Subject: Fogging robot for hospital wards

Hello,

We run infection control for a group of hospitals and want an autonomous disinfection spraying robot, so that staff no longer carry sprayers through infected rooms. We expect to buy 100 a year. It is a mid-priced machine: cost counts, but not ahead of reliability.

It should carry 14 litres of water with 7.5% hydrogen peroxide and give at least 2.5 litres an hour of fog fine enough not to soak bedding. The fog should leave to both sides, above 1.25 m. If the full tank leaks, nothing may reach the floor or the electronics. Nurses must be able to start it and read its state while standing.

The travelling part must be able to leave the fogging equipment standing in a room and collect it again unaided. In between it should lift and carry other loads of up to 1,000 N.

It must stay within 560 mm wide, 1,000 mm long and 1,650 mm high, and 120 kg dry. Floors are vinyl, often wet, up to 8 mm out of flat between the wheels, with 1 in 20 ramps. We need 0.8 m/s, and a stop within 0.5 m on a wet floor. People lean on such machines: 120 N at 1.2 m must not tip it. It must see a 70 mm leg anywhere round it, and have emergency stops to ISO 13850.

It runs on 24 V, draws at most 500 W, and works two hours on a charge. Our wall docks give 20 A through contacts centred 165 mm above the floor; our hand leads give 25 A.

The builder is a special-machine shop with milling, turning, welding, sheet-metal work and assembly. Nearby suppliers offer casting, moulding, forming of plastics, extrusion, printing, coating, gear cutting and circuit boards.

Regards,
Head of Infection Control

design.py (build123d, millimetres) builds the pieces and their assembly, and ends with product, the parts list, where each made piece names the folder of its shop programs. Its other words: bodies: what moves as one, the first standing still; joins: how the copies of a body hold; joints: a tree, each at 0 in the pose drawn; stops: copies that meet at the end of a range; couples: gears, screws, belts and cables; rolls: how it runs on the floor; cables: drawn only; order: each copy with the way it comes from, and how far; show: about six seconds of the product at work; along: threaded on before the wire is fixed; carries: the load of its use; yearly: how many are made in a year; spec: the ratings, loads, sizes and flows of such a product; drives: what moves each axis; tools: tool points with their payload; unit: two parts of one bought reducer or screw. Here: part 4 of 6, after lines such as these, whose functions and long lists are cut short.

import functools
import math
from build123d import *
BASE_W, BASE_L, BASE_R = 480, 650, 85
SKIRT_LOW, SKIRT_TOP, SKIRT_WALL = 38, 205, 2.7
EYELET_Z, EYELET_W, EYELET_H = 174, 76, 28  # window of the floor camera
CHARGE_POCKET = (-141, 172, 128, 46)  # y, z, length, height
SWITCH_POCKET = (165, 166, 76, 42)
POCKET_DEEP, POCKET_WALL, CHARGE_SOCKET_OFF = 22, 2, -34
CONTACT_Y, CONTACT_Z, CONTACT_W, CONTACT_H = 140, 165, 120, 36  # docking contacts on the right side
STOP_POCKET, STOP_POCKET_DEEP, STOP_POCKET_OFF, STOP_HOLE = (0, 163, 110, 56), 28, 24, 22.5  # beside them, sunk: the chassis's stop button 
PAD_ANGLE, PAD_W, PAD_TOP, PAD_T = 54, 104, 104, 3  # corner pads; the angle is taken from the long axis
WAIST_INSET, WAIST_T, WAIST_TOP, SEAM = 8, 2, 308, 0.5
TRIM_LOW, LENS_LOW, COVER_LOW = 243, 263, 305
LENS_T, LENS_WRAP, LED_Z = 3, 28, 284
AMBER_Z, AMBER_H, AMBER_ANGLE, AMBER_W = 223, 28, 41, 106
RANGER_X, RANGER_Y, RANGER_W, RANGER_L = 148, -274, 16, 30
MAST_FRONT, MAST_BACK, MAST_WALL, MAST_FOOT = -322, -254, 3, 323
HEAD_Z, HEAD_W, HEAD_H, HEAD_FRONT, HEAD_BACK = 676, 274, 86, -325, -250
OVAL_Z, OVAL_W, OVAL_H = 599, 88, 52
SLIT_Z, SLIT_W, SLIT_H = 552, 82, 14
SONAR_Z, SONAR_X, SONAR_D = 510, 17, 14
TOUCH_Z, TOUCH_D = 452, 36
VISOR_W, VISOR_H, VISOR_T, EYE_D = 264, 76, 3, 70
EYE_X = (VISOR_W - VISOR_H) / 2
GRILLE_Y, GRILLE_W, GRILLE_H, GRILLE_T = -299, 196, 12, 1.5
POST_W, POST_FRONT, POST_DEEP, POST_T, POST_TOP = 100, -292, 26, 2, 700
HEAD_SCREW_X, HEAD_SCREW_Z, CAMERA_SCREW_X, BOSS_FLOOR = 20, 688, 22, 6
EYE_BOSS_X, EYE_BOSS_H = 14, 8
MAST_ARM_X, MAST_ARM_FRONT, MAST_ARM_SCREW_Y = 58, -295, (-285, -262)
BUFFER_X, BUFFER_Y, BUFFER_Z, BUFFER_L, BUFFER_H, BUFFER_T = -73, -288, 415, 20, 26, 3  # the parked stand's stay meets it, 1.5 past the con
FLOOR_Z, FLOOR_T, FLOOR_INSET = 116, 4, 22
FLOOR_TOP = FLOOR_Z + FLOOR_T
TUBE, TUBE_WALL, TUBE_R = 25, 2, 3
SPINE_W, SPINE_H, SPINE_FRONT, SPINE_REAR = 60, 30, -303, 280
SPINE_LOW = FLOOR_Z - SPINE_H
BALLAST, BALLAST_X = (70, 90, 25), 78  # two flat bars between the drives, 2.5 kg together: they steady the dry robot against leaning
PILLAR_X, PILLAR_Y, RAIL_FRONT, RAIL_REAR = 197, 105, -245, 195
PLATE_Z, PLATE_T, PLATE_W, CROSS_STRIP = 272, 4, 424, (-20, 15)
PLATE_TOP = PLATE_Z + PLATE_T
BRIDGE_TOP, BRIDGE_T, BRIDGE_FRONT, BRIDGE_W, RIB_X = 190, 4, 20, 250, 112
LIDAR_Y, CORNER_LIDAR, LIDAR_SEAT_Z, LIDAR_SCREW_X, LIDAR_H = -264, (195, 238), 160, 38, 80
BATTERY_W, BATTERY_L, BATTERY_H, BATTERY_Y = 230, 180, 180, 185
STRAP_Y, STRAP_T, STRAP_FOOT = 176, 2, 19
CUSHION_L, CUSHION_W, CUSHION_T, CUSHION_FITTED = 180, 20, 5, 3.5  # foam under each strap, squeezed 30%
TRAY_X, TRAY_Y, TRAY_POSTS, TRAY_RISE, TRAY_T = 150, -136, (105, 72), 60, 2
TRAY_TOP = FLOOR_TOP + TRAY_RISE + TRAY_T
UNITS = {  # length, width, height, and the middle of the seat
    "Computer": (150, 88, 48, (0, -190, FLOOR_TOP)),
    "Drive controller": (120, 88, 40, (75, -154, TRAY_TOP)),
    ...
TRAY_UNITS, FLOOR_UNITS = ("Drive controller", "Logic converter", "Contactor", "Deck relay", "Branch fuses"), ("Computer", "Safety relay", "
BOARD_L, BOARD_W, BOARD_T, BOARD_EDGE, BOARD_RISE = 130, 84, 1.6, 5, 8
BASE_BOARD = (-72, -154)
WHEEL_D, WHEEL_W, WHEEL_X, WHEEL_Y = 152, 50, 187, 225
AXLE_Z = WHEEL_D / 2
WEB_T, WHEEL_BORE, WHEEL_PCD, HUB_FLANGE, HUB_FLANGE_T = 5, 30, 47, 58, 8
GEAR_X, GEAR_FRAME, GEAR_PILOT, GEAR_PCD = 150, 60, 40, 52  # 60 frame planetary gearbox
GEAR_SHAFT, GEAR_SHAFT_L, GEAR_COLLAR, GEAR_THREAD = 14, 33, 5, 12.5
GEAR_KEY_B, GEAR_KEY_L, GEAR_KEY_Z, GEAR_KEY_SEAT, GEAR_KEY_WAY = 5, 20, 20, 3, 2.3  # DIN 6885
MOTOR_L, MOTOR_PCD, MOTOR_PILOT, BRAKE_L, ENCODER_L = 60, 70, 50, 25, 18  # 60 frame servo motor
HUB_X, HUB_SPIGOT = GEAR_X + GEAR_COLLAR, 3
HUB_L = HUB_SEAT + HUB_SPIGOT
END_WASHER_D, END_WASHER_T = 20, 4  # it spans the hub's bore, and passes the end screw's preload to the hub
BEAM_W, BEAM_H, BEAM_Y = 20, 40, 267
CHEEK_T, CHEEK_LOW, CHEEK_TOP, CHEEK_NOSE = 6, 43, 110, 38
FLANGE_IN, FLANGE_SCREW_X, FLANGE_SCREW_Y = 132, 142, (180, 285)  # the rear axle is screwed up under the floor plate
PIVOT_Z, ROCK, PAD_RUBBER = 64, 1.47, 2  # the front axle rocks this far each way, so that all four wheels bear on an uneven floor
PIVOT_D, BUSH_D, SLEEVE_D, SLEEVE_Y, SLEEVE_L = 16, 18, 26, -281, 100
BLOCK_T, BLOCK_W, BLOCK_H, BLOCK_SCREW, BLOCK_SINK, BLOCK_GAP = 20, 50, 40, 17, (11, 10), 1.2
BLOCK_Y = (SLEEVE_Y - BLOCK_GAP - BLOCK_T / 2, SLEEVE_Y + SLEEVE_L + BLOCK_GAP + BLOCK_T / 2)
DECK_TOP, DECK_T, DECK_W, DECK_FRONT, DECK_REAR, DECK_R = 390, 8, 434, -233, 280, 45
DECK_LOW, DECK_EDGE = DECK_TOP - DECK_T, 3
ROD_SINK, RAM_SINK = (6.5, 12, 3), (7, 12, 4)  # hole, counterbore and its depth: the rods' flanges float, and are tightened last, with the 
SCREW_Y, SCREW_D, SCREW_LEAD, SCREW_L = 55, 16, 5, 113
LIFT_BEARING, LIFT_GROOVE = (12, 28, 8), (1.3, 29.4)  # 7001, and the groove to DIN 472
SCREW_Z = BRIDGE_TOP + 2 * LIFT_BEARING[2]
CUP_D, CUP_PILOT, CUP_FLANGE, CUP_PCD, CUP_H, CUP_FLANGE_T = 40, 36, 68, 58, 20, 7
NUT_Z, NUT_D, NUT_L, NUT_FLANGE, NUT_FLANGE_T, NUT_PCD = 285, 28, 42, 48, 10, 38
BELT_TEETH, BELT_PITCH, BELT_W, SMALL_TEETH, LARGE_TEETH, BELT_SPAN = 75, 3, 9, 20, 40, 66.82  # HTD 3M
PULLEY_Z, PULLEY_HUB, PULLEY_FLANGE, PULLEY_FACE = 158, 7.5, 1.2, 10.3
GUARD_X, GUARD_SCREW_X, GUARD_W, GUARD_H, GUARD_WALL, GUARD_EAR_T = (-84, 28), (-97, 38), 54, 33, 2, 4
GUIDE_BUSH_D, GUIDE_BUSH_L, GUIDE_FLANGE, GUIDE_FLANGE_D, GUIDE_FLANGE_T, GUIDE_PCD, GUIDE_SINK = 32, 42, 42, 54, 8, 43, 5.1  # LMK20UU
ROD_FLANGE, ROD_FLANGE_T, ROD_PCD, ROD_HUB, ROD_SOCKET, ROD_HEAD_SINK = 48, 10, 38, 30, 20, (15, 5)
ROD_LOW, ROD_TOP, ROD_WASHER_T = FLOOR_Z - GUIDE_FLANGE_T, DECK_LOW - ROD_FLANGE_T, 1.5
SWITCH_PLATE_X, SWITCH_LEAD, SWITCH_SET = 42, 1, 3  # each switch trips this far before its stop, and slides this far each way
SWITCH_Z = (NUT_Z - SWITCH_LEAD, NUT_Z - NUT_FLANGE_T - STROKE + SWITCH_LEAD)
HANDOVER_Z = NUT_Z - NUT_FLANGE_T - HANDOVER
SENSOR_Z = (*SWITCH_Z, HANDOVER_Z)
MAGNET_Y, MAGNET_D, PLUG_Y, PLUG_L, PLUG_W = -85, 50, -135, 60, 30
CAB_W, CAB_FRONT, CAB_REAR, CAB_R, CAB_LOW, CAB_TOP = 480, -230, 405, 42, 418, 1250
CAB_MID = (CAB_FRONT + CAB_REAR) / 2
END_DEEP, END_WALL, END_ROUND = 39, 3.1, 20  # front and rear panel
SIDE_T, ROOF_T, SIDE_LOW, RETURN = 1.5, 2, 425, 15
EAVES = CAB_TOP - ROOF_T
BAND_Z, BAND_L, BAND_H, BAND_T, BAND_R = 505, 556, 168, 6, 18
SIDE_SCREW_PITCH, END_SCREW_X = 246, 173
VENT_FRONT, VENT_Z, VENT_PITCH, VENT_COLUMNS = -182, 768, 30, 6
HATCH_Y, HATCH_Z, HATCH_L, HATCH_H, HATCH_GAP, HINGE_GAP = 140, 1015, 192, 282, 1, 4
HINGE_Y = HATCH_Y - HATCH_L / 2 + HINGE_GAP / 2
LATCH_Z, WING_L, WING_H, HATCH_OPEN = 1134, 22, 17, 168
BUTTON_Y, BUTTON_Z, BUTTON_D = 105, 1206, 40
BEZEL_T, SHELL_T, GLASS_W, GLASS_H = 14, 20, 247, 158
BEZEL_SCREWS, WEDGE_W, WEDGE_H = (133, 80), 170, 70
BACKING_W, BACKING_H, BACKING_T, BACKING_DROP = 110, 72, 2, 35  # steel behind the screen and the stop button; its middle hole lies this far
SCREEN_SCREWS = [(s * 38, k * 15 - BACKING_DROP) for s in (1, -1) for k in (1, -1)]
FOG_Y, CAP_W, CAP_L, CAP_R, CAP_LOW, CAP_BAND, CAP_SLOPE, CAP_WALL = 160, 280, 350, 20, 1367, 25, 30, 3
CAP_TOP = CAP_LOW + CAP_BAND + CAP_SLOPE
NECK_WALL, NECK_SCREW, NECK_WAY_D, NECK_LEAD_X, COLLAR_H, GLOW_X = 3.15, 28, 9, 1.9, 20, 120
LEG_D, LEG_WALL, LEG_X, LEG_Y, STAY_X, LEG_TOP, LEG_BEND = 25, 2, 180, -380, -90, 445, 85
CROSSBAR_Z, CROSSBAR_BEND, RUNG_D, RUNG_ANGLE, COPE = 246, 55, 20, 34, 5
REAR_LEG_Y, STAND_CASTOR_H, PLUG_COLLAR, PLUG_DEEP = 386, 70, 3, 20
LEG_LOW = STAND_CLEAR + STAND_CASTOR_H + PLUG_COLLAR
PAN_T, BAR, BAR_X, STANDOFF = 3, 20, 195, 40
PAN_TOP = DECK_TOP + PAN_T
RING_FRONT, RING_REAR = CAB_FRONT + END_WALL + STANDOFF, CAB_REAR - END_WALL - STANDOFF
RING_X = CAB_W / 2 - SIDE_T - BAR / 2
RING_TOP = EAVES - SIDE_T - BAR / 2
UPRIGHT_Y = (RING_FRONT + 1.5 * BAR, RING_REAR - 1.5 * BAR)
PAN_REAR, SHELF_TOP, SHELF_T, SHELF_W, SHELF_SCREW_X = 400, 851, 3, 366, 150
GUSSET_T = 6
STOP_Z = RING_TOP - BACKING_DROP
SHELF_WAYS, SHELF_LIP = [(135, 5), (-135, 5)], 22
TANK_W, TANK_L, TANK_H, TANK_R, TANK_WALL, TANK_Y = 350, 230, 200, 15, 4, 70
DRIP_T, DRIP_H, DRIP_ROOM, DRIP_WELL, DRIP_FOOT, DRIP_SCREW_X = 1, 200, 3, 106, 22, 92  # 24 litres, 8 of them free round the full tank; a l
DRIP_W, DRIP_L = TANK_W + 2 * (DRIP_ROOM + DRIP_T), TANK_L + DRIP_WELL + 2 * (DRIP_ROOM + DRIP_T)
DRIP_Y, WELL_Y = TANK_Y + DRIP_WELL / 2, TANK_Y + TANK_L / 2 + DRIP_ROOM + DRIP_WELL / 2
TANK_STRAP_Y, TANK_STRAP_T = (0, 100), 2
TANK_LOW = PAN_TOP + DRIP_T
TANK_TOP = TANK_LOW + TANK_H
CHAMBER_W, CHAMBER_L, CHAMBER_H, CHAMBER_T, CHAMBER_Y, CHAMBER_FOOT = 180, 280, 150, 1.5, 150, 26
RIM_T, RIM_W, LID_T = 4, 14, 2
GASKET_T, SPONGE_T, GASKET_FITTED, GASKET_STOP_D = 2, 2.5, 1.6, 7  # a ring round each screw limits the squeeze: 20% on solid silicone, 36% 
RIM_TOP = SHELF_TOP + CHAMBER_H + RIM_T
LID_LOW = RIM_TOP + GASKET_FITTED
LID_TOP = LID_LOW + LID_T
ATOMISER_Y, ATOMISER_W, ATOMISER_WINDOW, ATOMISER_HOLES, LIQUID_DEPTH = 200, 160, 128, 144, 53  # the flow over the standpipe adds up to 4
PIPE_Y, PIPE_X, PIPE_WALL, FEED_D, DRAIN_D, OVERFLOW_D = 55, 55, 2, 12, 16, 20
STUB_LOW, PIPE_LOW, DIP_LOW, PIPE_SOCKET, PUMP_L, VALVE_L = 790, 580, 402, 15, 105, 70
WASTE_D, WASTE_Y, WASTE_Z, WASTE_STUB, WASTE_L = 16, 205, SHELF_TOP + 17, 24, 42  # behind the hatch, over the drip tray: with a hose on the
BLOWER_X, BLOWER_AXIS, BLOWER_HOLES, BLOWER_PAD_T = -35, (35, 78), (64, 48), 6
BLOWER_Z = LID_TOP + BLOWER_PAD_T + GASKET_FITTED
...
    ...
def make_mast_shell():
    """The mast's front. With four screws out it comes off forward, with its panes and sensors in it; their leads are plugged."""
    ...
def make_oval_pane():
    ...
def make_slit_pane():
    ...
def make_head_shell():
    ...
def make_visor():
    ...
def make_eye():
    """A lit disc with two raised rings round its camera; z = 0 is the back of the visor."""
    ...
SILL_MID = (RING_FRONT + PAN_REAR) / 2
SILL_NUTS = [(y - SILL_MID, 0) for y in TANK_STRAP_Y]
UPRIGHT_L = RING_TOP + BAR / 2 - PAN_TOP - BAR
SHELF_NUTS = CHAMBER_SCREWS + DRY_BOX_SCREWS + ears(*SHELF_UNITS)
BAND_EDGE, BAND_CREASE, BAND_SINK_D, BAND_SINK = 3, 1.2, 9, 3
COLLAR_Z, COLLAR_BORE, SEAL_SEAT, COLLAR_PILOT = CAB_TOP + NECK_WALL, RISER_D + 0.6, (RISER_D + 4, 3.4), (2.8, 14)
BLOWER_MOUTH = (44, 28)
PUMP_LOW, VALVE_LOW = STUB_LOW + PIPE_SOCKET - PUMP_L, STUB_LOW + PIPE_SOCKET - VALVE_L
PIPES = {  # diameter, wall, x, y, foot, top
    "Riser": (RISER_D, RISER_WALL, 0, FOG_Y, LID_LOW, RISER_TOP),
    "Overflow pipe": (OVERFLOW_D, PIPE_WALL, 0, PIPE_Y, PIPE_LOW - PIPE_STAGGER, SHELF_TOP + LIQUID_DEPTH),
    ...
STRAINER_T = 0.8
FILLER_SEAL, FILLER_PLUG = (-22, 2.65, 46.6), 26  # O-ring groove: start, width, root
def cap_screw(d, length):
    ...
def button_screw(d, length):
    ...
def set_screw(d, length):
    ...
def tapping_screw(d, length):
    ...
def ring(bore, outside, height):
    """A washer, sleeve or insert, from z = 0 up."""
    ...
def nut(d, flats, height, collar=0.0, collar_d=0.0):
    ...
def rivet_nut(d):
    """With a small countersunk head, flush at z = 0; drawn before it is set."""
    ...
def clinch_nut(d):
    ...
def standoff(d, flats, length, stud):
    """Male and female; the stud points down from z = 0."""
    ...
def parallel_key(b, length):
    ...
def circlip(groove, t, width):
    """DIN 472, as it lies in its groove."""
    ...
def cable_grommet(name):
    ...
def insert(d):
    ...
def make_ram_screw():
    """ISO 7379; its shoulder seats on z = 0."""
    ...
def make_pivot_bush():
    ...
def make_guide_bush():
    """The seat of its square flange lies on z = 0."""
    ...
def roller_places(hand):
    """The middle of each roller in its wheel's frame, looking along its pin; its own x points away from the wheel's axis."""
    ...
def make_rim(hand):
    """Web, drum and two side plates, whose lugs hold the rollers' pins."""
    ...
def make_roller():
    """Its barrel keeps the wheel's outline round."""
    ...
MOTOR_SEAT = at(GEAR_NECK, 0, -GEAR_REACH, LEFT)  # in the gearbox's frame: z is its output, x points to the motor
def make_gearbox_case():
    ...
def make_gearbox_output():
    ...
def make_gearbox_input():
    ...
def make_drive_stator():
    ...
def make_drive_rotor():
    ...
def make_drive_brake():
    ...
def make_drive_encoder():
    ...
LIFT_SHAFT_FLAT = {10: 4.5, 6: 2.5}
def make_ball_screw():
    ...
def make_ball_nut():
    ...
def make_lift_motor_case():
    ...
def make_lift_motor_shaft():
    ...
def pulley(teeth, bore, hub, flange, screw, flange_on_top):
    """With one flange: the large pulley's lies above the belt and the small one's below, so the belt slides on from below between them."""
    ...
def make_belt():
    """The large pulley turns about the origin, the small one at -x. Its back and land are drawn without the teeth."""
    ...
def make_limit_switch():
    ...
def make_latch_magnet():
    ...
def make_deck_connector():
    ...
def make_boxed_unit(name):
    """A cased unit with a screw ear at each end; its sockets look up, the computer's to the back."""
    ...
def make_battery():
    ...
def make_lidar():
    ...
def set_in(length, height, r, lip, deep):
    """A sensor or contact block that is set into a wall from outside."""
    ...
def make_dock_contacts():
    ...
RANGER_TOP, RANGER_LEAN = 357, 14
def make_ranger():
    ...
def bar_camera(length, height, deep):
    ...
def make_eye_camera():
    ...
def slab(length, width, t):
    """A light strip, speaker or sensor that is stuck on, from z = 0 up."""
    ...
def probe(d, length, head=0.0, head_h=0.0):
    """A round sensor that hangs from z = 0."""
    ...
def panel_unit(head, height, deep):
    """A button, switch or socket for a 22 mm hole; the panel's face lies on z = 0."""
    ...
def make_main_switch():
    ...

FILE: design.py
def make_latch_barrel():
    with BuildPart() as barrel:
        turned((10.1, -12), (16, -12), (16, 0), (20, 0), (19, 2), (10.1, 2))
    return barrel.part


def make_latch_plug():
    with BuildPart() as plug:
        boss(10, 14.2, (0, 0, -12.2))
        boss(13, 0.8, (0, 0, 2))
        with BuildSketch(Plane.YZ) as wing:  # it turns the cam, and the hatch is pulled open by it
            Polygon((-6, 2.8), (6, 2.8), (WING_L / 2, 6), (WING_L / 2, WING_H), (-WING_L / 2, WING_H), (-WING_L / 2, 6), align=None)
            fillet(wing.vertices().group_by(Axis.Y)[-1], 3)
        extrude(amount=2, both=True)
    return plug.part


def make_latch_cam():
    """Cranked; it points to +y and laps behind the panel."""
    with BuildPart() as cam:
        with BuildSketch(Plane.YZ):
            add(folded([(-7, -14.2), (19, -14.2), (19, -SIDE_T - 2), (30, -SIDE_T - 2)], 2, 1))
        extrude(amount=6, both=True)
    return cam.part


LIT_W, LIT_H = 214, 126


def make_display():
    with BuildPart() as display:
        with BuildSketch(Plane.XY.offset(-2.5)):
            RectangleRounded(GLASS_W, GLASS_H, 6)
        extrude(amount=2)
        with Locations((0, 0, -2.5)):
            Box(GLASS_W - 16, GLASS_H - 16, 18, align=HIGH)
        with Locations((0, 2, -0.5)):
            Box(LIT_W, LIT_H, 1, align=HIGH, mode=Mode.SUBTRACT)
    return display.part


def make_atomiser():
    """Nine discs in a stainless plate, with their oscillators cased below; the sealing face lies on z = 0."""
    with BuildPart() as unit:
        with BuildSketch():
            RectangleRounded(ATOMISER_W, ATOMISER_W, 6)
        extrude(amount=-12)
        with Locations((0, 0, -12)):
            Box(ATOMISER_WINDOW, ATOMISER_WINDOW, 36, align=HIGH)
        with Locations((0, 0, -48)):
            with GridLocations(12, 0, 9, 1):
                Box(8, ATOMISER_WINDOW, 12, align=LOW, mode=Mode.SUBTRACT)
        drill(4, 10, *on(0, ATOMISER_SCREWS))
        discs = [(40 * a, 40 * b) for a in (-1, 0, 1) for b in (-1, 0, 1)]
        boss(28, 3, *on(0, discs))
        drill(20, 3 - GASKET_FITTED, *on(3, discs))
    return unit.part


def inline_ports(pipe, length):
    """A compression port at each end, drawn without its nut and ferrule, and the passage between them."""
    drill(pipe, PIPE_SOCKET, at(0, 0, 0, DOWN), at(0, 0, length))
    drill(pipe - 2 * PIPE_WALL, length, (0, 0, length))


def make_pump():
    with BuildPart() as pump:
        turned((0, 0), (22, 0), (22, 20), (44, 24), (44, PUMP_L - 24), (22, PUMP_L - 20), (22, PUMP_L), (0, PUMP_L))
        inline_ports(FEED_D, PUMP_L)
    return pump.part


def make_drain_valve():
    with BuildPart() as valve:
        boss(26, VALVE_L)
        with Locations((0, 0, VALVE_L / 2)):
            Box(34, 34, 32)
        boss(30, 38, at(0, 17, VALVE_L / 2, REAR))  # coil
        inline_ports(DRAIN_D, VALVE_L)
    return valve.part


def make_blower_case():
    """Blows down through its flange on z = 0; the inlet looks to the front."""
    (cx, cz), (w, deep), wall = BLOWER_AXIS, BLOWER_MOUTH, 2.5
    with BuildPart() as case:
        with BuildSketch():
            RectangleRounded(BLOWER_HOLES[0] + 12, BLOWER_HOLES[1] + 12, 5)
            pierce(CLEAR[4], four(BLOWER_HOLES[0] / 2, BLOWER_HOLES[1] / 2))
        extrude(amount=3)
        for grow, mode in ((wall, Mode.ADD), (0, Mode.SUBTRACT)):
            with BuildSketch(Plane.XZ):
                with Locations((cx, cz)):
                    Circle(cx + w / 2 + grow)
                span(-w / 2 - grow, w / 2 + grow, 0, cz)
            extrude(amount=deep / 2 + grow, both=True, mode=mode)
        with BuildSketch(facing(cx, -deep / 2, cz, FRONT)):  # the inlet, barred against fingers
            Circle(BLOWER_INLET / 2)
            with GridLocations(8, 0, 8, 1):
                Rectangle(1.6, 72, mode=Mode.SUBTRACT)
        extrude(amount=wall, mode=Mode.SUBTRACT)
        boss(36, deep - 8, at(cx, deep / 2, cz, FRONT))  # motor
    return case.part


def make_impeller():
    """About z, open towards +z."""
    with BuildPart() as wheel:
        turned((36.2, 0), (96, 0), (96, 2), (40, 2), (40, 21.5), (0, 21.5), (0, 19.2), (36.2, 19.2))
        with Locations((0, 0, 2)):
            with PolarLocations(41, 16):
                Box(13, 1.5, 23, align=LOW, rotation=(0, 0, 25))
    return wheel.part


# ======== Where the copies stand
def lying(x, y, z, way, holes):
    """A tube about its middle, that runs the given way, with its holes looking the other."""
    return at(x, y, z, holes, way)


def moved(places, z=0.0, way=UP, points=((0, 0),)):
    """Places given in the frame of other places."""
    return [place * at(x, y, z, way) for place in places for x, y in points]


def mast_front(x, z, depth=0.0):
    return at(x, MAST_FRONT + depth, z, FRONT)


def cabinet_side(side, y, z, out=0.0):
    return at(side * (CAB_W / 2 + out), y, z, (side, 0, 0))


HERE, HALF_TURN = [Location()], [Location(), Rotation(0, 0, 180)]
GEARBOXES, RIMS = outboard(GEAR_X), outboard(WHEEL_X)
HANDS = {"Left-hand": -1, "Right-hand": 1}  # seen from above, the upper rollers of the four wheels make an X
WHEEL_HANDS = [-sx * sy for sx, sy in CORNERS]
MOTORS = [place * MOTOR_SEAT for place in GEARBOXES]
LIDARS = [at(0, LIDAR_Y, LIDAR_SEAT_Z), *[at(s * CORNER_LIDAR[0], CORNER_LIDAR[1], LIDAR_SEAT_Z, UP, REAR) for s in SIDES]]
STAND_FEET = [(-LEG_X, LEG_Y, 215), (LEG_X, LEG_Y, 265), (BAR_X, REAR_LEG_Y, 130), (-BAR_X, REAR_LEG_Y, 130)]  # x, y, and the way the wheel trails
STAND_CASTORS = [Location((x, y, LEG_LOW - PLUG_COLLAR), (0, 0, trail)) for x, y, trail in STAND_FEET]
FRONT_CASTORS, BRAKE_CASTORS = STAND_CASTORS[:2], STAND_CASTORS[2:]
REAR_LEGS = [(x, y) for x, y, _ in STAND_FEET[2:]]
LIFT_AXIS, LIFT_MOTOR_AXIS = [(0, SCREW_Y)], [(-BELT_SPAN, SCREW_Y)]
POCKETS = [on_skirt(LEFT, *CHARGE_POCKET[:2]), on_skirt(LEFT, *SWITCH_POCKET[:2]), on_skirt(RIGHT, *STOP_POCKET[:2])]
POCKET_HOLES = [POCKETS[k] * Location((x, 0, POCKET_WALL - deep)) for k, x, deep in ((0, CHARGE_SOCKET_OFF, POCKET_DEEP), (1, 0, POCKET_DEEP), (2, STOP_POCKET_OFF, STOP_POCKET_DEEP), (2, -STOP_POCKET_OFF, STOP_POCKET_DEEP))]
AMBER_LAMPS = [at_corner(s, -1, AMBER_ANGLE) * Location((0, 0, AMBER_Z)) for s in SIDES]
EYES = [at(s * EYE_X, HEAD_FRONT + VISOR_T, HEAD_Z, FRONT) for s in SIDES]

CROSS_BARS = [(y, z, way) for y, way in ((RING_FRONT, FRONT), (RING_REAR, REAR)) for z in (BAND_Z, RING_TOP)]  # outer face, height, the way it looks
PANEL_POSTS = [at(s * END_SCREW_X, y, z, way) for y, z, way in CROSS_BARS if (z, way) != (RING_TOP, FRONT) for s in SIDES]
BACKINGS = [at(0, RING_FRONT, RING_TOP, FRONT), at(0, RING_REAR, RING_TOP, REAR, RIGHT)]
HINGE, LATCH = [at(CAB_W / 2, HINGE_Y, HATCH_Z)], [cabinet_side(1, HATCH_Y, LATCH_Z)]
POWER_BUTTON, STOP_BUTTONS = [cabinet_side(1, BUTTON_Y, BUTTON_Z)], [POCKET_HOLES[3], at(0, CAB_REAR, STOP_Z, REAR)]
WASTE = [at(CHAMBER_W / 2 - CHAMBER_T, WASTE_Y, WASTE_Z, LEFT)]
GUIDE_BUSHES = on(PLATE_TOP, GUIDES) + on(FLOOR_Z, GUIDES, DOWN)
BOARD_POSTS = on(TRAY_TOP, board_holes(BASE_BOARD)) + on(SHELF_TOP, board_holes(DRY_BOX))
FILLER = [(FILLER_X, FILLER_Y)]
IMPELLER = at(BLOWER_X + BLOWER_AXIS[0], PIPE_Y + BLOWER_MOUTH[1] / 2 - 1, BLOWER_Z + BLOWER_AXIS[1], FRONT)
INLET = [at(BLOWER_X + BLOWER_AXIS[0], PIPE_Y - BLOWER_MOUTH[1] / 2 - 2.5, BLOWER_Z + BLOWER_AXIS[1], FRONT)]
BELT_Z = PULLEY_Z + PULLEY_HUB + PULLEY_FLANGE + PULLEY_FACE / 2
GUARD_PROBE_Z = CAP_TOP + 28

# Every screw of the drives, the lift and the stand, and each castor stem, goes in with medium thread locker; only the wheel screws say so under joins
SCREWS = {  # standard, diameter, length, places
    "Block screw": ("ISO4762", 6, 45, on(SPINE_LOW - BLOCK_H + BLOCK_SINK[1], BLOCK_SCREWS, DOWN)),
    "Flange screw": ("ISO4762", 6, 16, on(CHEEK_TOP, FLANGE_SCREWS, DOWN)),
    "Pivot set screw": ("ISO4026", 5, 10, [at(0, y, PIVOT_Z - PIVOT_D / 2 - 10, DOWN) for y in BLOCK_Y]),
    "Gearbox screw": ("ISO4762", 5, 16, moved(GEARBOXES, CHEEK_T, UP, circle_of(GEAR_PCD))),
    "Motor screw": ("ISO4762", 4, 16, moved(MOTORS, 7, UP, circle_of(MOTOR_PCD))),
    "Wheel screw": ("ISO4762", 5, 20, outboard(HUB_X + HUB_L + END_WASHER_T)),
    "Rim screw": ("ISO4762", 5, 12, moved(RIMS, WEB_T / 2, UP, circle_of(WHEEL_PCD))),
    "Cup screw": ("ISO4762", 4, 12, on(BRIDGE_TOP + CUP_FLANGE_T, CUP_SCREWS)),
    "Lift motor screw": ("ISO4762", 4, 8, on(BRIDGE_TOP + 4, LIFT_MOTOR_SCREWS)),
    "Large pulley set screw": ("ISO4026", 5, 8, [at(0, SCREW_Y - LIFT_SHAFT_FLAT[10] - 8, PULLEY_Z + PULLEY_HUB / 2, FRONT)]),
    "Small pulley set screw": ("ISO4026", 3, 4, [at(-BELT_SPAN, SCREW_Y - LIFT_SHAFT_FLAT[6] - 4, PULLEY_Z + PULLEY_HUB / 2, FRONT)]),
    "Guard screw": ("ISO4762", 4, 8, on(BRIDGE_LOW - GUARD_EAR_T, GUARD_SCREWS, DOWN)),
    "Ball nut screw": ("ISO4762", 5, 20, on(NUT_Z - NUT_FLANGE_T, RAM_SCREWS, DOWN)),
    "Rod flange screw": ("ISO7380", 5, 16, on(DECK_TOP - ROD_SINK[2], ROD_FLANGE_SCREWS)),
    "Rod screw": ("ISO7380", 8, 20, on(DECK_LOW - ROD_HEAD_SINK[1], GUIDES)),
    "Rod stop screw": ("ISO7380", 8, 16, on(ROD_LOW - ROD_WASHER_T, GUIDES, DOWN)),
    "Guide bush screw": ("ISO4762", 5, 8, moved(GUIDE_BUSHES, GUIDE_FLANGE_T - GUIDE_SINK, UP, circle_of(GUIDE_PCD))),
    "Cone screw": ("ISO4762", 6, 20, on(DECK_LOW, CONES, DOWN)),
    "Deck unit screw": ("ISO4762", 4, 10, on(DECK_LOW - 3, MAGNET_SCREWS + PLUG_SCREWS, DOWN)),
    "Computer screw": ("ISO4762", 4, 6, on(FLOOR_TOP + 2, ears(*FLOOR_UNITS))),
    "Tray screw": ("ISO7380", 5, 10, on(TRAY_TOP, TRAY_SCREWS)),
    "Tray unit screw": ("ISO4762", 4, 8, on(TRAY_TOP + 2, ears(*TRAY_UNITS))),
    "Fuse screw": ("ISO4762", 4, 6, on(BRIDGE_TOP + 2, ears("Main fuse"))),
    "Board screw": ("ISO4762", 3, 6, moved(BOARD_POSTS, BOARD_RISE + BOARD_T)),
    "Battery strap screw": ("ISO7380", 5, 6, on(FLOOR_TOP + STRAP_T, STRAP_SCREWS)),
    "Lidar screw": ("ISO4762", 4, 8, moved(LIDARS, 3, UP, [(s * LIDAR_SCREW_X, 0) for s in SIDES])),
    "Waist screw": ("ISO4762", 4, 10, [at(x, y, SKIRT_TOP + WAIST_T) for x, y, _ in TABS]),
    "Top plate screw": ("ISO7380", 5, 16, on(PLATE_TOP, PLATE_SCREWS + MAST_ARM_SCREWS)),
    "Cover screw": ("ISO7380", 5, 20, on(PLATE_TOP + LUG_T, LUG_SCREWS)),
    "Mast screw": ("ISO4762", 4, 16, [at(x, POST_FRONT + POST_T + BOSS_FLOOR, z, REAR) for x, z in MAST_SCREWS]),
    "Head screw": ("ISO4762", 4, 10, [at(s * HEAD_SCREW_X, POST_FRONT + POST_T + BOSS_FLOOR, HEAD_SCREW_Z, REAR) for s in SIDES]),
    "Camera screw": ("ISO4762", 3, 6, [at(s * CAMERA_SCREW_X, POST_FRONT + POST_T, z, REAR) for z in (OVAL_Z, SLIT_Z) for s in SIDES]),
    "Eye screw": ("TAPPING", 2.2, 6.5, moved(EYES, -EYE_BOSS_H - 1.6, DOWN, [(s * EYE_BOSS_X, 0) for s in SIDES])),
    "Stand bolt": ("ISO4762", 8, 16, [at(x, RING_FRONT + GUSSET_T, z, REAR) for x, z in FOOT_BOLTS]),
    "Leg bolt": ("ISO4762", 8, 20, on(PAN_TOP + TUBE_WALL, REAR_LEGS)),
    "Connector screw": ("ISO4762", 3, 6, on(PAN_TOP + 3, PLUG_SCREWS)),
    "Drip tray screw": ("ISO7380", 3, 4, on(TANK_LOW, DRIP_SCREWS)),
    "Tank strap screw": ("ISO4762", 4, 16, on(PAN_TOP + BAR + TANK_STRAP_T, TANK_STRAP_SCREWS)),
    "Shelf screw": ("ISO7380", 4, 16, on(SHELF_TOP, SHELF_SCREWS)),
    "Chamber screw": ("ISO4762", 4, 8, on(SHELF_TOP + CHAMBER_T, CHAMBER_SCREWS)),
    "Atomiser screw": ("ISO7380", 4, 10, moved([at(0, ATOMISER_Y, SHELF_TOP)], CHAMBER_T, UP, ATOMISER_SCREWS)),
    "Lid screw": ("ISO4762", 4, 8, on(LID_TOP, LID_SCREWS)),
    "Blower screw": ("ISO4762", 4, 10, on(BLOWER_Z + 3, BLOWER_SCREWS)),
    "Funnel screw": ("TAPPING", 3.5, 13, moved(on(SHELF_TOP, FILLER), -SHELF_T, DOWN, FUNNEL_SCREWS)),
    "Dry box screw": ("ISO4762", 4, 12, on(SHELF_TOP + GASKET_FITTED + 3, DRY_BOX_SCREWS)),
    "Converter screw": ("ISO4762", 4, 8, on(SHELF_TOP + 2, ears(*SHELF_UNITS))),
    "End panel screw": ("ISO7380", 4, 10, moved(PANEL_POSTS, STANDOFF + END_WALL)),
    "Screen screw": ("ISO4762", 5, 12, moved(BACKINGS[:1], STANDOFF - BACKING_T, DOWN, SCREEN_SCREWS)),
    "Bezel screw": ("TAPPING", 3.5, 13, moved([SCREEN], -BEZEL_T - 4, DOWN, four(*BEZEL_SCREWS))),
    "Band screw": ("ISO7380", 4, 16, [cabinet_side(s, y, BAND_Z, BAND_T - BAND_SINK) for s in SIDES for y in SIDE_SCREW_Y]),
    "Roof screw": ("ISO7380", 4, 16, on(CAB_TOP, ROOF_SCREWS)),
    "Neck screw": ("TAPPING", 3.5, 16, on(EAVES, NECK_SCREWS, DOWN)),
}

AT = {
    **{name: entry[3] for name, entry in SCREWS.items()},
    **{name: [at(*entry[3])] for name, entry in UNITS.items()},
    **{name: [at(x, y, foot)] for name, (_, _, x, y, foot, _) in PIPES.items()},
    # chassis frame
    "Pillar": [lying(x, y, (FLOOR_TOP + PLATE_Z - TUBE) / 2, UP, LEFT) for x, y in four(PILLAR_X, PILLAR_Y)],
    "Top rail": [lying(s * PILLAR_X, RAIL_MID, PLATE_Z - TUBE / 2, REAR, UP) for s in SIDES],
    "Front rail": [at(0, RAIL_FRONT + TUBE / 2, PLATE_Z - TUBE / 2)],
    "Mast arm": [lying(s * MAST_ARM_X, MAST_ARM_MID, PLATE_Z - TUBE / 2, REAR, UP) for s in SIDES],
    "Post nut": POST_NUTS,
    "Sensor grommet": POST_WAYS["Sensor"],
    "Head grommet": POST_WAYS["Head"],
    "Harness grommet": on(FLOOR_TOP, MOTOR_WAYS),
    "Flange nut": on(FLOOR_TOP, FLANGE_SCREWS),
    "Spine": [lying(0, SPINE_MID, FLOOR_Z - SPINE_H / 2, REAR, DOWN)],
    "Ballast": on(FLOOR_Z, [(s * BALLAST_X, 0) for s in SIDES]),
    "Bridge rib": [at(s * RIB_X, 0, 0) for s in SIDES],
    "Switch plate": [at(SWITCH_PLATE_X, SCREW_Y, BRIDGE_TOP)],
    "Skirt bracket": [at(x, y, SKIRT_TOP - SKIRT_WALL, UP, way) for x, y, way in TABS],
    "Lidar seat": LIDARS[:1],
    "Corner seat": [at(*place.position, UP, (s, 0, 0)) for s, place in zip(SIDES, LIDARS[1:])],
    "Lidar": LIDARS,
    # axles and wheel drives
    "Front beam": [at(0, -BEAM_Y, PIVOT_Z)],
    "Rear beam": [at(0, BEAM_Y, SPINE_LOW - BEAM_H / 2)],
    "Cheek": [at(sx * (GEAR_X + CHEEK_T / 2), sy * WHEEL_Y, AXLE_Z, (sy, 0, 0), (0, sy, 0)) for sx, sy in CORNERS],
    "Axle flange": [at(s * FLANGE_SCREW_X, sum(FLANGE_SCREW_Y) / 2, CHEEK_TOP, UP, (s, 0, 0)) for s in SIDES],
    "Bump pad": [at(s * (GEAR_X + 1), -WHEEL_Y, FLOOR_Z, DOWN) for s in SIDES],
    "Pivot block": [at(0, y, PIVOT_Z, UP, REAR) for y in BLOCK_Y],
    "Pivot shaft": [at(0, BLOCK_Y[0] - BLOCK_T / 2, PIVOT_Z, REAR)],
    "Pivot sleeve": [at(0, SLEEVE_Y, PIVOT_Z, REAR)],
    "Pivot bush": [at(0, SLEEVE_Y, PIVOT_Z, FRONT), at(0, SLEEVE_Y + SLEEVE_L, PIVOT_Z, REAR)],
    **dict.fromkeys(("Gearbox case", "Gearbox output"), GEARBOXES),
    **dict.fromkeys(("Gearbox input", "Drive stator", "Drive rotor"), MOTORS),
    "Drive brake": moved(MOTORS, MOTOR_L),
    "Drive encoder": moved(MOTORS, MOTOR_L + BRAKE_L),
    "Gearbox key": [place * at(GEAR_SHAFT / 2 - GEAR_KEY_SEAT, 0, GEAR_KEY_Z, LEFT, UP) for place in GEARBOXES],
    "Wheel centre": outboard(HUB_X),
    "Wheel washer": outboard(HUB_X + HUB_L),
    **{f"{name} rim": [place for place, its in zip(RIMS, WHEEL_HANDS) if its == hand] for name, hand in HANDS.items()},
    **{f"{name} roller": [place * roller for place, its in zip(RIMS, WHEEL_HANDS) if its == hand for roller in roller_places(hand)] for name, hand in HANDS.items()},
    # lift
    "Screw cup": on(BRIDGE_TOP, LIFT_AXIS),
    **dict.fromkeys(("Lift bearing outer", "Lift bearing inner"), on(BRIDGE_TOP, LIFT_AXIS) + on(BRIDGE_TOP + LIFT_BEARING[2], LIFT_AXIS)),
    **dict.fromkeys(("Lift circlip", "Ball screw"), on(SCREW_Z, LIFT_AXIS)),
    "Bearing lock nut": on(BRIDGE_TOP - 10, LIFT_AXIS),
    **dict.fromkeys(("Ball nut", "Ram"), on(NUT_Z, LIFT_AXIS)),
    **dict.fromkeys(("Lift motor case", "Lift motor shaft"), on(BRIDGE_TOP, LIFT_MOTOR_AXIS)),
    "Large pulley": on(PULLEY_Z, LIFT_AXIS),
    "Small pulley": on(PULLEY_Z, LIFT_MOTOR_AXIS),
    "Belt": on(BELT_Z, LIFT_AXIS),
    "Limit switch": [at(NUT_FLANGE / 2 + 2, SCREW_Y, z, LEFT) for z in SWITCH_Z],
    "Hand-over sensor": [at(NUT_FLANGE / 2 + 2, SCREW_Y, HANDOVER_Z, LEFT)],
    "Switch nut": [at(x, SCREW_Y, z, way) for x, way in ((SWITCH_PLATE_X, RIGHT), (SWITCH_PLATE_X + BRIDGE_T, LEFT)) for z in SENSOR_Z],
    "Ram pad": on(NUT_Z + RAM_L, LIFT_AXIS),
    "Ram screw": on(NUT_Z + RAM_L, RAM_SCREWS),
    "Guide bush": GUIDE_BUSHES,
    "Guide rod": on(ROD_LOW, GUIDES),
    "Rod flange": on(ROD_TOP, GUIDES),
    "Rod washer": on(ROD_LOW, GUIDES, DOWN),
    "Cone": on(DECK_TOP, CONES),
    "Front apron": [at(0, DECK_MID, 0)],
    "Rear apron": [at(0, DECK_MID, 0, UP, RIGHT)],
    "Latch magnet": [at(0, MAGNET_Y, DECK_LOW)],
    "Deck connector": [at(0, PLUG_Y, DECK_LOW)],
    # chassis electrics and skin
    "Tray nut": on(TRAY_TOP - TRAY_T, ears(*TRAY_UNITS), DOWN),
    "Shelf nut": on(SHELF_TOP - SHELF_T, SHELF_NUTS, DOWN),
    "Board nut": on(TRAY_TOP - TRAY_T, board_holes(BASE_BOARD), DOWN) + on(SHELF_TOP - SHELF_T, board_holes(DRY_BOX), DOWN),
    "Tray post": on(FLOOR_TOP, TRAY_SCREWS),
    "Board post": BOARD_POSTS,
    "IO board": [at(*BASE_BOARD, TRAY_TOP + BOARD_RISE), at(*DRY_BOX, SHELF_TOP + BOARD_RISE)],
    "Battery": [at(0, BATTERY_Y, FLOOR_TOP)],
    "Battery strap": [at(0, STRAP_Y, FLOOR_TOP)],
    "Strap cushion": [at(0, STRAP_Y, FLOOR_TOP + BATTERY_H + CUSHION_FITTED), *[at(0, y, TANK_TOP + CUSHION_FITTED) for y in TANK_STRAP_Y]],
    "Corner pad": [at_corner(*corner, PAD_ANGLE) for corner in CORNERS],
    "Charge pocket": POCKETS[:1],
    "Switch pocket": POCKETS[1:2],
    "Stop pocket": POCKETS[2:],
    "Charge socket": POCKET_HOLES[:1],
    "Main switch": POCKET_HOLES[1:2],
    "Release switch": POCKET_HOLES[2:3],
    "Panel nut": moved(POCKET_HOLES[:3], -POCKET_WALL, DOWN) + moved(POWER_BUTTON, -SIDE_T, DOWN),
    "Stop nut": moved(STOP_BUTTONS[:1], -POCKET_WALL, DOWN) + moved(STOP_BUTTONS[1:], -END_WALL, DOWN),
    "Floor camera": [on_skirt(FRONT, 0, EYELET_Z)],
    "Dock contacts": [on_skirt(RIGHT, CONTACT_Y, CONTACT_Z)],
    "Rear waist": HALF_TURN[1:],
    "Trim": HALF_TURN,
    "End lens": [turn * Location((0, -CORNER_Y, LENS_LOW)) for turn in HALF_TURN],
    "Side lens": [turn * Location((CORNER_X, 0, LENS_LOW), (0, 0, 90)) for turn in HALF_TURN],
    "Corner filler": [at_corner(*corner, 45) * Location((0, 0, LENS_LOW)) for corner in CORNERS],
    "Band light strip": [turn * place for turn in HALF_TURN for place in (at(0, WAIST_INSET - BASE_L / 2, LED_Z, FRONT), *[at(BASE_W / 2 - WAIST_INSET, s * CORNER_Y / 2, LED_Z, LEFT) for s in SIDES])],
    **dict.fromkeys(("Amber lens", "Amber strip"), AMBER_LAMPS),
    "Cover lug": [at(x, y, PLATE_TOP, UP, (math.copysign(1, x), 0, 0)) for x, y in LUG_SCREWS],
    "Ranger": [at(s * RANGER_X, RANGER_Y, RANGER_TOP) for s in SIDES],
    # mast
    "Mast insert": [at(x, POST_FRONT, z, REAR) for x, z in MAST_SCREWS],
    "Depth camera": [at(0, POST_FRONT, OVAL_Z, FRONT)],
    "Marker reader": [at(0, POST_FRONT, SLIT_Z, FRONT)],
    "Oval pane": [mast_front(0, OVAL_Z, 1.5)],
    "Dock buffer": [at(BUFFER_X, BUFFER_Y, BUFFER_Z, RIGHT)],
    "Slit pane": [mast_front(0, SLIT_Z, 1.5)],
    "Touch button": [mast_front(0, TOUCH_Z, 1.5)],
    "Sonar": [mast_front(s * SONAR_X, SONAR_Z) for s in SIDES],
    "Visor": [at(0, HEAD_FRONT + VISOR_T, HEAD_Z, FRONT)],
    "Eye": EYES,
    "Eye light ring": moved(EYES, 0, DOWN),
    "Eye camera": moved(EYES, -EYE_BOSS_H),
    "Grille": [at(0, GRILLE_Y, HEAD_Z + HEAD_H / 2 - GRILLE_T)],
    "Speaker": [at(0, GRILLE_Y, HEAD_Z + HEAD_H / 2 - MAST_WALL, DOWN)],
    # cabinet frame and stand
    "Sill": [lying(s * BAR_X, SILL_MID, PAN_TOP + BAR / 2, REAR, UP) for s in SIDES],
    "Upright": [lying(s * BAR_X, y, PAN_TOP + BAR + UPRIGHT_L / 2, UP, LEFT) for s in SIDES for y in UPRIGHT_Y],
    "Side bar": [lying(s * RING_X, CAB_MID, z, REAR, holes) for s in SIDES for z, holes in ((BAND_Z, (s, 0, 0)), (RING_TOP, UP))],
    "Cross bar": [lying(0, y - way[1] * BAR / 2, z, LEFT, way) for y, z, way in CROSS_BARS],
    "Shelf bar": [at(0, y, SHELF_TOP - SHELF_T - BAR / 2) for y in UPRIGHT_Y],
    "Rung": [at((STAY_X - LEG_X) / 2, RUNG_Y, RUNG_Z, (0, sin(RUNG_ANGLE), cos(RUNG_ANGLE)))],
    "Rear leg": on(LEG_LOW, REAR_LEGS),
    "Leg plug": on(DECK_TOP, REAR_LEGS, DOWN),
    "Castor plug": STAND_CASTORS,
    **dict.fromkeys(("Stand castor head", "Stand castor fork", "Stand castor wheel"), FRONT_CASTORS),
    **dict.fromkeys(("Brake castor head", "Brake castor fork", "Brake castor wheel"), BRAKE_CASTORS),
    "Backing": BACKINGS,
    "Shelf grommet": on(SHELF_TOP, SHELF_WAYS),
    "Cabinet connector": [at(0, PLUG_Y, PAN_TOP, DOWN)],
    # cabinet skin
    "Panel post": PANEL_POSTS,
    "Screen insert": moved(BACKINGS[:1], STANDOFF + END_WALL, DOWN, SCREEN_SCREWS),
    "Front panel": [at(0, CAB_FRONT, 0)],
    "Rear panel": [at(0, CAB_REAR, 0, UP, RIGHT)],
    "Filter mat": [at(s * (CAB_W / 2 - SIDE_T), VENT_FRONT + VENT_PITCH * VENT_COLUMNS / 2, VENT_Z, (-s, 0, 0)) for s in SIDES],
    "Side band": [cabinet_side(s, CAB_MID, BAND_Z) for s in SIDES],
    "Hatch": [cabinet_side(1, HATCH_Y, HATCH_Z)],
    "Hatch stop": [cabinet_side(1, HATCH_Y + HATCH_L / 2, HATCH_Z, -SIDE_T)],
    **dict.fromkeys(("Hinge frame leaf", "Hinge door leaf"), HINGE),
    **dict.fromkeys(("Latch barrel", "Latch plug", "Latch cam"), LATCH),
    "Latch nut": moved(LATCH, -SIDE_T, DOWN),
    "Power button": POWER_BUTTON,
    "Stop button": STOP_BUTTONS,
    **dict.fromkeys(("Bezel", "Screen shell", "Display"), [SCREEN]),
    "Display panel": moved([SCREEN], -1.5, UP, [(0, 2)]),
    # fog unit
    "Drip tray": [at(0, DRIP_Y, PAN_TOP)],
    "Drip tray end": [at(0, y, PAN_TOP, FRONT) for y in (DRIP_Y - DRIP_L / 2 + DRIP_T, DRIP_Y + DRIP_L / 2)],
    "Tank stop": [at(0, TANK_Y + TANK_L / 2 + DRIP_ROOM, TANK_LOW)],
    "Leak sensor": [at(-FILLER_X, WELL_Y, TANK_LOW)],
    "Tank": [at(0, TANK_Y, TANK_LOW)],
    "Tank strap": [at(0, y, PAN_TOP + BAR) for y in TANK_STRAP_Y],
    **{f"{name} grommet": [at(x, y, TANK_TOP)] for name, (x, y, _) in TANK_PORTS.items()},
    "Tank probe": [at(*TANK_PORTS["Probe"][:2], TANK_TOP + 2)],
    "Chamber end": [at(0, y, SHELF_TOP, FRONT) for y in (CHAMBER_Y - CHAMBER_L / 2 + CHAMBER_T, CHAMBER_Y + CHAMBER_L / 2)],
    "Waste stub": WASTE,
    "Waste coupling": moved(WASTE, WASTE_STUB - PIPE_SOCKET),
    "Chamber rim": [at(0, 0, RIM_TOP - RIM_T)],
    "Lid gasket": [at(0, 0, (RIM_TOP + LID_LOW - SPONGE_T) / 2)],
    "Gasket stop": moved([at(0, ATOMISER_Y, SHELF_TOP)], -GASKET_FITTED, UP, ATOMISER_SCREWS) + on(RIM_TOP, LID_SCREWS) + on(BLOWER_Z - GASKET_FITTED, BLOWER_SCREWS),
    "Blower pad": [at(BLOWER_X, PIPE_Y, LID_TOP)],
    "Blower gasket": [at(BLOWER_X, PIPE_Y, BLOWER_Z - (GASKET_FITTED + SPONGE_T) / 2)],
    **dict.fromkeys(("Chamber lid", "Baffle"), [at(0, 0, LID_LOW)]),
    "Atomiser gasket": [at(0, ATOMISER_Y, SHELF_TOP - (GASKET_FITTED + GASKET_T) / 2)],
    "Atomiser": [at(0, ATOMISER_Y, SHELF_TOP - GASKET_FITTED)],
    "Pump": [at(-PIPE_X, PIPE_Y, PUMP_LOW)],
    "Drain valve": [at(PIPE_X, PIPE_Y, VALVE_LOW)],
    "Blower case": [at(BLOWER_X, PIPE_Y, BLOWER_Z)],
    "Impeller": [IMPELLER],
    "Filter box": INLET,

    "Inlet mat": moved(INLET, INLET_ROOM),
    "Lid grommet": [at(*CHAMBER_PROBE, LID_TOP)],
    "Chamber probe": [at(*CHAMBER_PROBE, LID_TOP + 2)],
    "Funnel": on(SHELF_TOP, FILLER),
    "Strainer": on(SHELF_TOP + FUNNEL_H - FUNNEL_STEP, FILLER),
    "Strainer grip": on(SHELF_TOP + FUNNEL_H - FUNNEL_STEP + STRAINER_T, FILLER),
    "Filler cap": on(SHELF_TOP + FUNNEL_H, FILLER),
    "Filler seal": on(SHELF_TOP + FUNNEL_H + FILLER_SEAL[0] + FILLER_SEAL[1] / 2, FILLER),
    "Dry box": [at(*DRY_BOX, SHELF_TOP)],
    "Box gasket": [at(*DRY_BOX, SHELF_TOP)],
    "Cable entry": [at(DRY_BOX[0], DRY_BOX[1] + (DRY_BOX_W - DRY_BOX_WALL) / 2, SHELF_TOP)],
    # fog head
    "Neck collar": [at(0, FOG_Y, COLLAR_Z)],
    "Riser seal": [at(0, FOG_Y, COLLAR_Z + SEAL_SEAT[1] / 2)],
    "Lead seal": [at(*NECK_WAY, EAVES)],
    "Nozzle": NOZZLES,
    "Sensor guard": [at(0, FOG_Y, CAP_TOP)],
    "Humidity probe": [at(0, FOG_Y, GUARD_PROBE_Z)],
    "Head light strip": [at(s * GLOW_X, FOG_Y, CAP_LOW, DOWN, REAR) for s in SIDES],
}
RIVETED = {"Spine": (SPINE_H, SPINE_NUTS), "Sill": (BAR, SILL_NUTS), "Top rail": (TUBE, RAIL_NUTS), "Mast arm": (TUBE, MAST_ARM_NUTS), "Side bar": (BAR, SIDE_BAR_NUTS), "Cross bar": (BAR, CROSS_BAR_NUTS), "Shelf bar": (BAR, SHELF_BAR_NUTS)}
AT.update({f"{bar} nut": moved(AT[bar], size / 2, UP, points) for bar, (size, points) in RIVETED.items()})
SCREW_KINDS = {"ISO4762": cap_screw, "ISO7380": button_screw, "ISO4026": set_screw, "TAPPING": tapping_screw}
TANK_PROBE_L, CHAMBER_PROBE_L, HUMIDITY_PROBE_L, STRIP_L = 185, 130, 38, 230


def placed(name, piece=None):
    """Every copy of a piece; one that is not in the table is drawn where it stands, and a screw comes from its entry."""
    if piece is None:
        kind, d, length, _ = SCREWS[name]
        piece = SCREW_KINDS[kind](d, length)
    return [place * piece for place in AT.get(name, HERE)]


if __name__ == "__main__":
    assembly = Compound(children=[
        *placed("Floor plate", make_floor_plate()),  # Floor plate
        *placed("Flange nut", clinch_nut(6)),  # Flange nut
        *placed("Ballast", make_ballast()),  # Ballast
        *placed("Spine", make_spine()),  # Spine
        *placed("Spine nut", rivet_nut(6)),  # Spine nut
        *placed("Pillar", make_pillar()),  # Pillar
        *placed("Top rail", make_top_rail()),  # Top rail
        *placed("Top rail nut", rivet_nut(5)),  # Top rail nut
        *placed("Front rail", make_front_rail()),  # Front rail
        *placed("Mast arm", make_mast_arm()),  # Mast arm
        *placed("Mast arm nut", rivet_nut(5)),  # Mast arm nut
        *placed("Bridge", make_bridge()),  # Bridge
        *placed("Bridge rib", make_bridge_rib()),  # Bridge rib
        *placed("Switch plate", make_switch_plate()),  # Switch plate
        *placed("Skirt bracket", make_skirt_bracket()),  # Skirt bracket
        *placed("Lidar seat", make_lidar_seat()),  # Lidar seat
        *placed("Corner seat", make_corner_seat()),  # Corner seat
        *placed("Top plate", make_top_plate()),  # Top plate
        *placed("Mast post", make_mast_post()),  # Mast post
        *placed("Post nut", clinch_nut(4)),  # Post nut
        *placed("Sensor grommet", cable_grommet("Sensor")),  # Sensor grommet
        *placed("Head grommet", cable_grommet("Head")),  # Head grommet
        *placed("Harness grommet", cable_grommet("Harness")),  # Harness grommet
        *placed("Top plate screw"),  # Top plate screw
        *placed("Front beam", make_front_beam()),  # Front beam
        *placed("Rear beam", make_rear_beam()),  # Rear beam
        *placed("Cheek", make_cheek()),  # Cheek
        *placed("Axle flange", make_axle_flange()),  # Axle flange
        *placed("Flange screw"),  # Flange screw
        *placed("Bump pad", slab(12, 60, PAD_RUBBER)),  # Bump pad
        *placed("Pivot block", make_pivot_block()),  # Pivot block
        *placed("Block screw"),  # Block screw
        *placed("Pivot shaft", make_pivot_shaft()),  # Pivot shaft
        *placed("Pivot set screw"),  # Pivot set screw
        *placed("Pivot sleeve", make_pivot_sleeve()),  # Pivot sleeve
        *placed("Pivot bush", make_pivot_bush()),  # Pivot bush
        *placed("Gearbox case", make_gearbox_case()),  # Gearbox case
        *placed("Gearbox output", make_gearbox_output()),  # Gearbox output
        *placed("Gearbox input", make_gearbox_input()),  # Gearbox input
        *placed("Gearbox key", parallel_key(GEAR_KEY_B, GEAR_KEY_L)),  # Gearbox key
        *placed("Gearbox screw"),  # Gearbox screw
        *placed("Drive stator", make_drive_stator()),  # Drive stator
        *placed("Drive rotor", make_drive_rotor()),  # Drive rotor
        *placed("Drive brake", make_drive_brake()),  # Drive brake
        *placed("Drive encoder", make_drive_encoder()),  # Drive encoder
        *placed("Motor screw"),  # Motor screw
        *placed("Wheel centre", make_wheel_centre()),  # Wheel centre
        *placed("Wheel washer", ring(5.3, END_WASHER_D, END_WASHER_T)),  # Wheel washer
        *placed("Wheel screw"),  # Wheel screw
        *placed("Left-hand rim", make_rim(HANDS["Left-hand"])),  # Left-hand rim
        *placed("Left-hand roller", make_roller()),  # Left-hand roller
        *placed("Right-hand rim", make_rim(HANDS["Right-hand"])),  # Right-hand rim
        *placed("Right-hand roller", make_roller()),  # Right-hand roller
        *placed("Rim screw"),  # Rim screw
        *placed("Screw cup", make_screw_cup()),  # Screw cup
        *placed("Cup screw"),  # Cup screw
        *placed("Lift bearing outer", ring(17.4, *LIFT_BEARING[1:])),  # Lift bearing outer
        *placed("Lift bearing inner", ring(LIFT_BEARING[0], 17, LIFT_BEARING[2])),  # Lift bearing inner
        *placed("Lift circlip", circlip(LIFT_GROOVE[1], 1.2, 2.9)),  # Lift circlip
        *placed("Ball screw", make_ball_screw()),  # Ball screw
        *placed("Bearing lock nut", nut(12, 17, 5, 5, 16)),  # Bearing lock nut
        *placed("Ball nut", make_ball_nut()),  # Ball nut
        *placed("Ram", make_ram()),  # Ram
        *placed("Ball nut screw"),  # Ball nut screw
        *placed("Lift motor case", make_lift_motor_case()),  # Lift motor case
        *placed("Lift motor shaft", make_lift_motor_shaft()),  # Lift motor shaft
        *placed("Lift motor screw"),  # Lift motor screw
        *placed("Large pulley", pulley(LARGE_TEETH, 10, 28, 42, 5, True)),  # Large pulley
        *placed("Small pulley", pulley(SMALL_TEETH, 6, 14, 23, 3, False)),  # Small pulley
        *placed("Large pulley set screw"),  # Large pulley set screw
        *placed("Small pulley set screw"),  # Small pulley set screw
        *placed("Belt", make_belt()),  # Belt
        *placed("Belt guard", make_belt_guard()),  # Belt guard
        *placed("Guard screw"),  # Guard screw
        *placed("Limit switch", make_limit_switch()),  # Limit switch
        *placed("Hand-over sensor", make_limit_switch()),  # Hand-over sensor
        *placed("Switch nut", nut(8, 13, 4)),  # Switch nut
        *placed("Guide bush", make_guide_bush()),  # Guide bush
        *placed("Guide bush screw"),  # Guide bush screw
        *placed("Guide rod", make_guide_rod()),  # Guide rod
        *placed("Rod flange", make_rod_flange()),  # Rod flange
        *placed("Rod washer", ring(8.4, 30, ROD_WASHER_T)),  # Rod washer
        *placed("Rod stop screw"),  # Rod stop screw
        *placed("Deck", make_deck()),  # Deck
        *placed("Front apron", make_front_apron()),  # Front apron
        *placed("Rear apron", make_rear_apron()),  # Rear apron
        *placed("Ram pad", make_ram_pad()),  # Ram pad
        *placed("Ram screw", make_ram_screw()),  # Ram screw
        *placed("Rod flange screw"),  # Rod flange screw
        *placed("Rod screw"),  # Rod screw
        *placed("Cone", make_cone()),  # Cone
        *placed("Cone screw"),  # Cone screw
        *placed("Latch magnet", make_latch_magnet()),  # Latch magnet
        *placed("Deck connector", make_deck_connector()),  # Deck connector
        *placed("Deck unit screw"),  # Deck unit screw
        *placed("Computer", make_boxed_unit("Computer")),  # Computer
        *placed("Computer screw"),  # Computer screw
        *placed("Tray post", standoff(5, 8, TRAY_RISE, 8)),  # Tray post
        *placed("Electronics tray", make_electronics_tray()),  # Electronics tray
        *placed("Tray nut", clinch_nut(4)),  # Tray nut
        *placed("Board nut", clinch_nut(3)),  # Board nut
        *placed("Tray screw"),  # Tray screw
        *placed("Drive controller", make_boxed_unit("Drive controller")),  # Drive controller
        *placed("Logic converter", make_boxed_unit("Logic converter")),  # Logic converter
        *placed("Contactor", make_boxed_unit("Contactor")),  # Contactor
        *placed("Safety relay", make_boxed_unit("Safety relay")),  # Safety relay
        *placed("Deck relay", make_boxed_unit("Deck relay")),  # Deck relay
        *placed("Release unit", make_boxed_unit("Release unit")),  # Release unit
        *placed("Branch fuses", make_boxed_unit("Branch fuses")),  # Branch fuses
        *placed("Tray unit screw"),  # Tray unit screw
        *placed("Main fuse", make_boxed_unit("Main fuse")),  # Main fuse
        *placed("Fuse screw"),  # Fuse screw
        *placed("Board post", standoff(3, 5.5, BOARD_RISE, 6)),  # Board post
        *placed("IO board", make_io_board()),  # IO board
        *placed("Board screw"),  # Board screw
        *placed("Battery", make_battery()),  # Battery
        *placed("Battery strap", make_battery_strap()),  # Battery strap
        *placed("Strap cushion", make_strap_cushion()),  # Strap cushion
        *placed("Battery strap screw"),  # Battery strap screw
        *placed("Lidar", make_lidar()),  # Lidar
        *placed("Lidar screw"),  # Lidar screw
        *placed("Charge socket", panel_unit(28, 4, 30)),  # Charge socket
        *placed("Main switch", make_main_switch()),  # Main switch
        *placed("Release switch", make_main_switch()),  # Release switch
        *placed("Panel nut", nut(22, 25, 3)),  # Panel nut
        *placed("Floor camera", set_in(EYELET_W - 5, EYELET_H - 5, 10.5, 2.5, 20)),  # Floor camera
        *placed("Dock contacts", make_dock_contacts()),  # Dock contacts
        *placed("Band light strip", slab(STRIP_L, 10, 2)),  # Band light strip
        *placed("Amber strip", amber_arc(AMBER_INSIDE, AMBER_INSIDE + 2, AMBER_W - 16, 10)),  # Amber strip
        *placed("Ranger", make_ranger()),  # Ranger
        *placed("Skirt", make_skirt()),  # Skirt
        *placed("Corner pad", make_corner_pad()),  # Corner pad
        *placed("Charge pocket", make_charge_pocket()),  # Charge pocket
        *placed("Switch pocket", make_switch_pocket()),  # Switch pocket
        *placed("Stop pocket", make_stop_pocket()),  # Stop pocket
        *placed("Front waist", make_front_waist()),  # Front waist
        *placed("Rear waist", make_rear_waist()),  # Rear waist
        *placed("Waist screw"),  # Waist screw
        *placed("Trim", make_trim()),  # Trim
        *placed("End lens", make_end_lens()),  # End lens
        *placed("Side lens", make_side_lens()),  # Side lens
        *placed("Corner filler", make_corner_filler()),  # Corner filler
        *placed("Amber lens", make_amber_lens()),  # Amber lens
        *placed("Top cover", make_top_cover()),  # Top cover
        *placed("Well liner", make_well_liner()),  # Well liner
        *placed("Cover lug", make_cover_lug()),  # Cover lug
        *placed("Cover screw"),  # Cover screw
        *placed("Mast shell", make_mast_shell()),  # Mast shell
        *placed("Mast back", make_mast_back()),  # Mast back
        *placed("Mast insert", insert(4)),  # Mast insert
        *placed("Mast screw"),  # Mast screw
        *placed("Dock buffer", slab(BUFFER_L, BUFFER_H, BUFFER_T)),  # Dock buffer
        *placed("Depth camera", bar_camera(90, 25, 25)),  # Depth camera
        *placed("Marker reader", bar_camera(76, 14, 25)),  # Marker reader
        *placed("Camera screw"),  # Camera screw
        *placed("Oval pane", make_oval_pane()),  # Oval pane
        *placed("Slit pane", make_slit_pane()),  # Slit pane
        *placed("Touch button", probe(17, 18, TOUCH_D, 2)),  # Touch button
        *placed("Sonar", probe(SONAR_D, 14)),  # Sonar
        *placed("Head shell", make_head_shell()),  # Head shell
        *placed("Head screw"),  # Head screw
        *placed("Visor", make_visor()),  # Visor
        *placed("Eye", make_eye()),  # Eye
        *placed("Eye light ring", ring(44, 60, 1.6)),  # Eye light ring
        *placed("Eye camera", make_eye_camera()),  # Eye camera
        *placed("Eye screw"),  # Eye screw
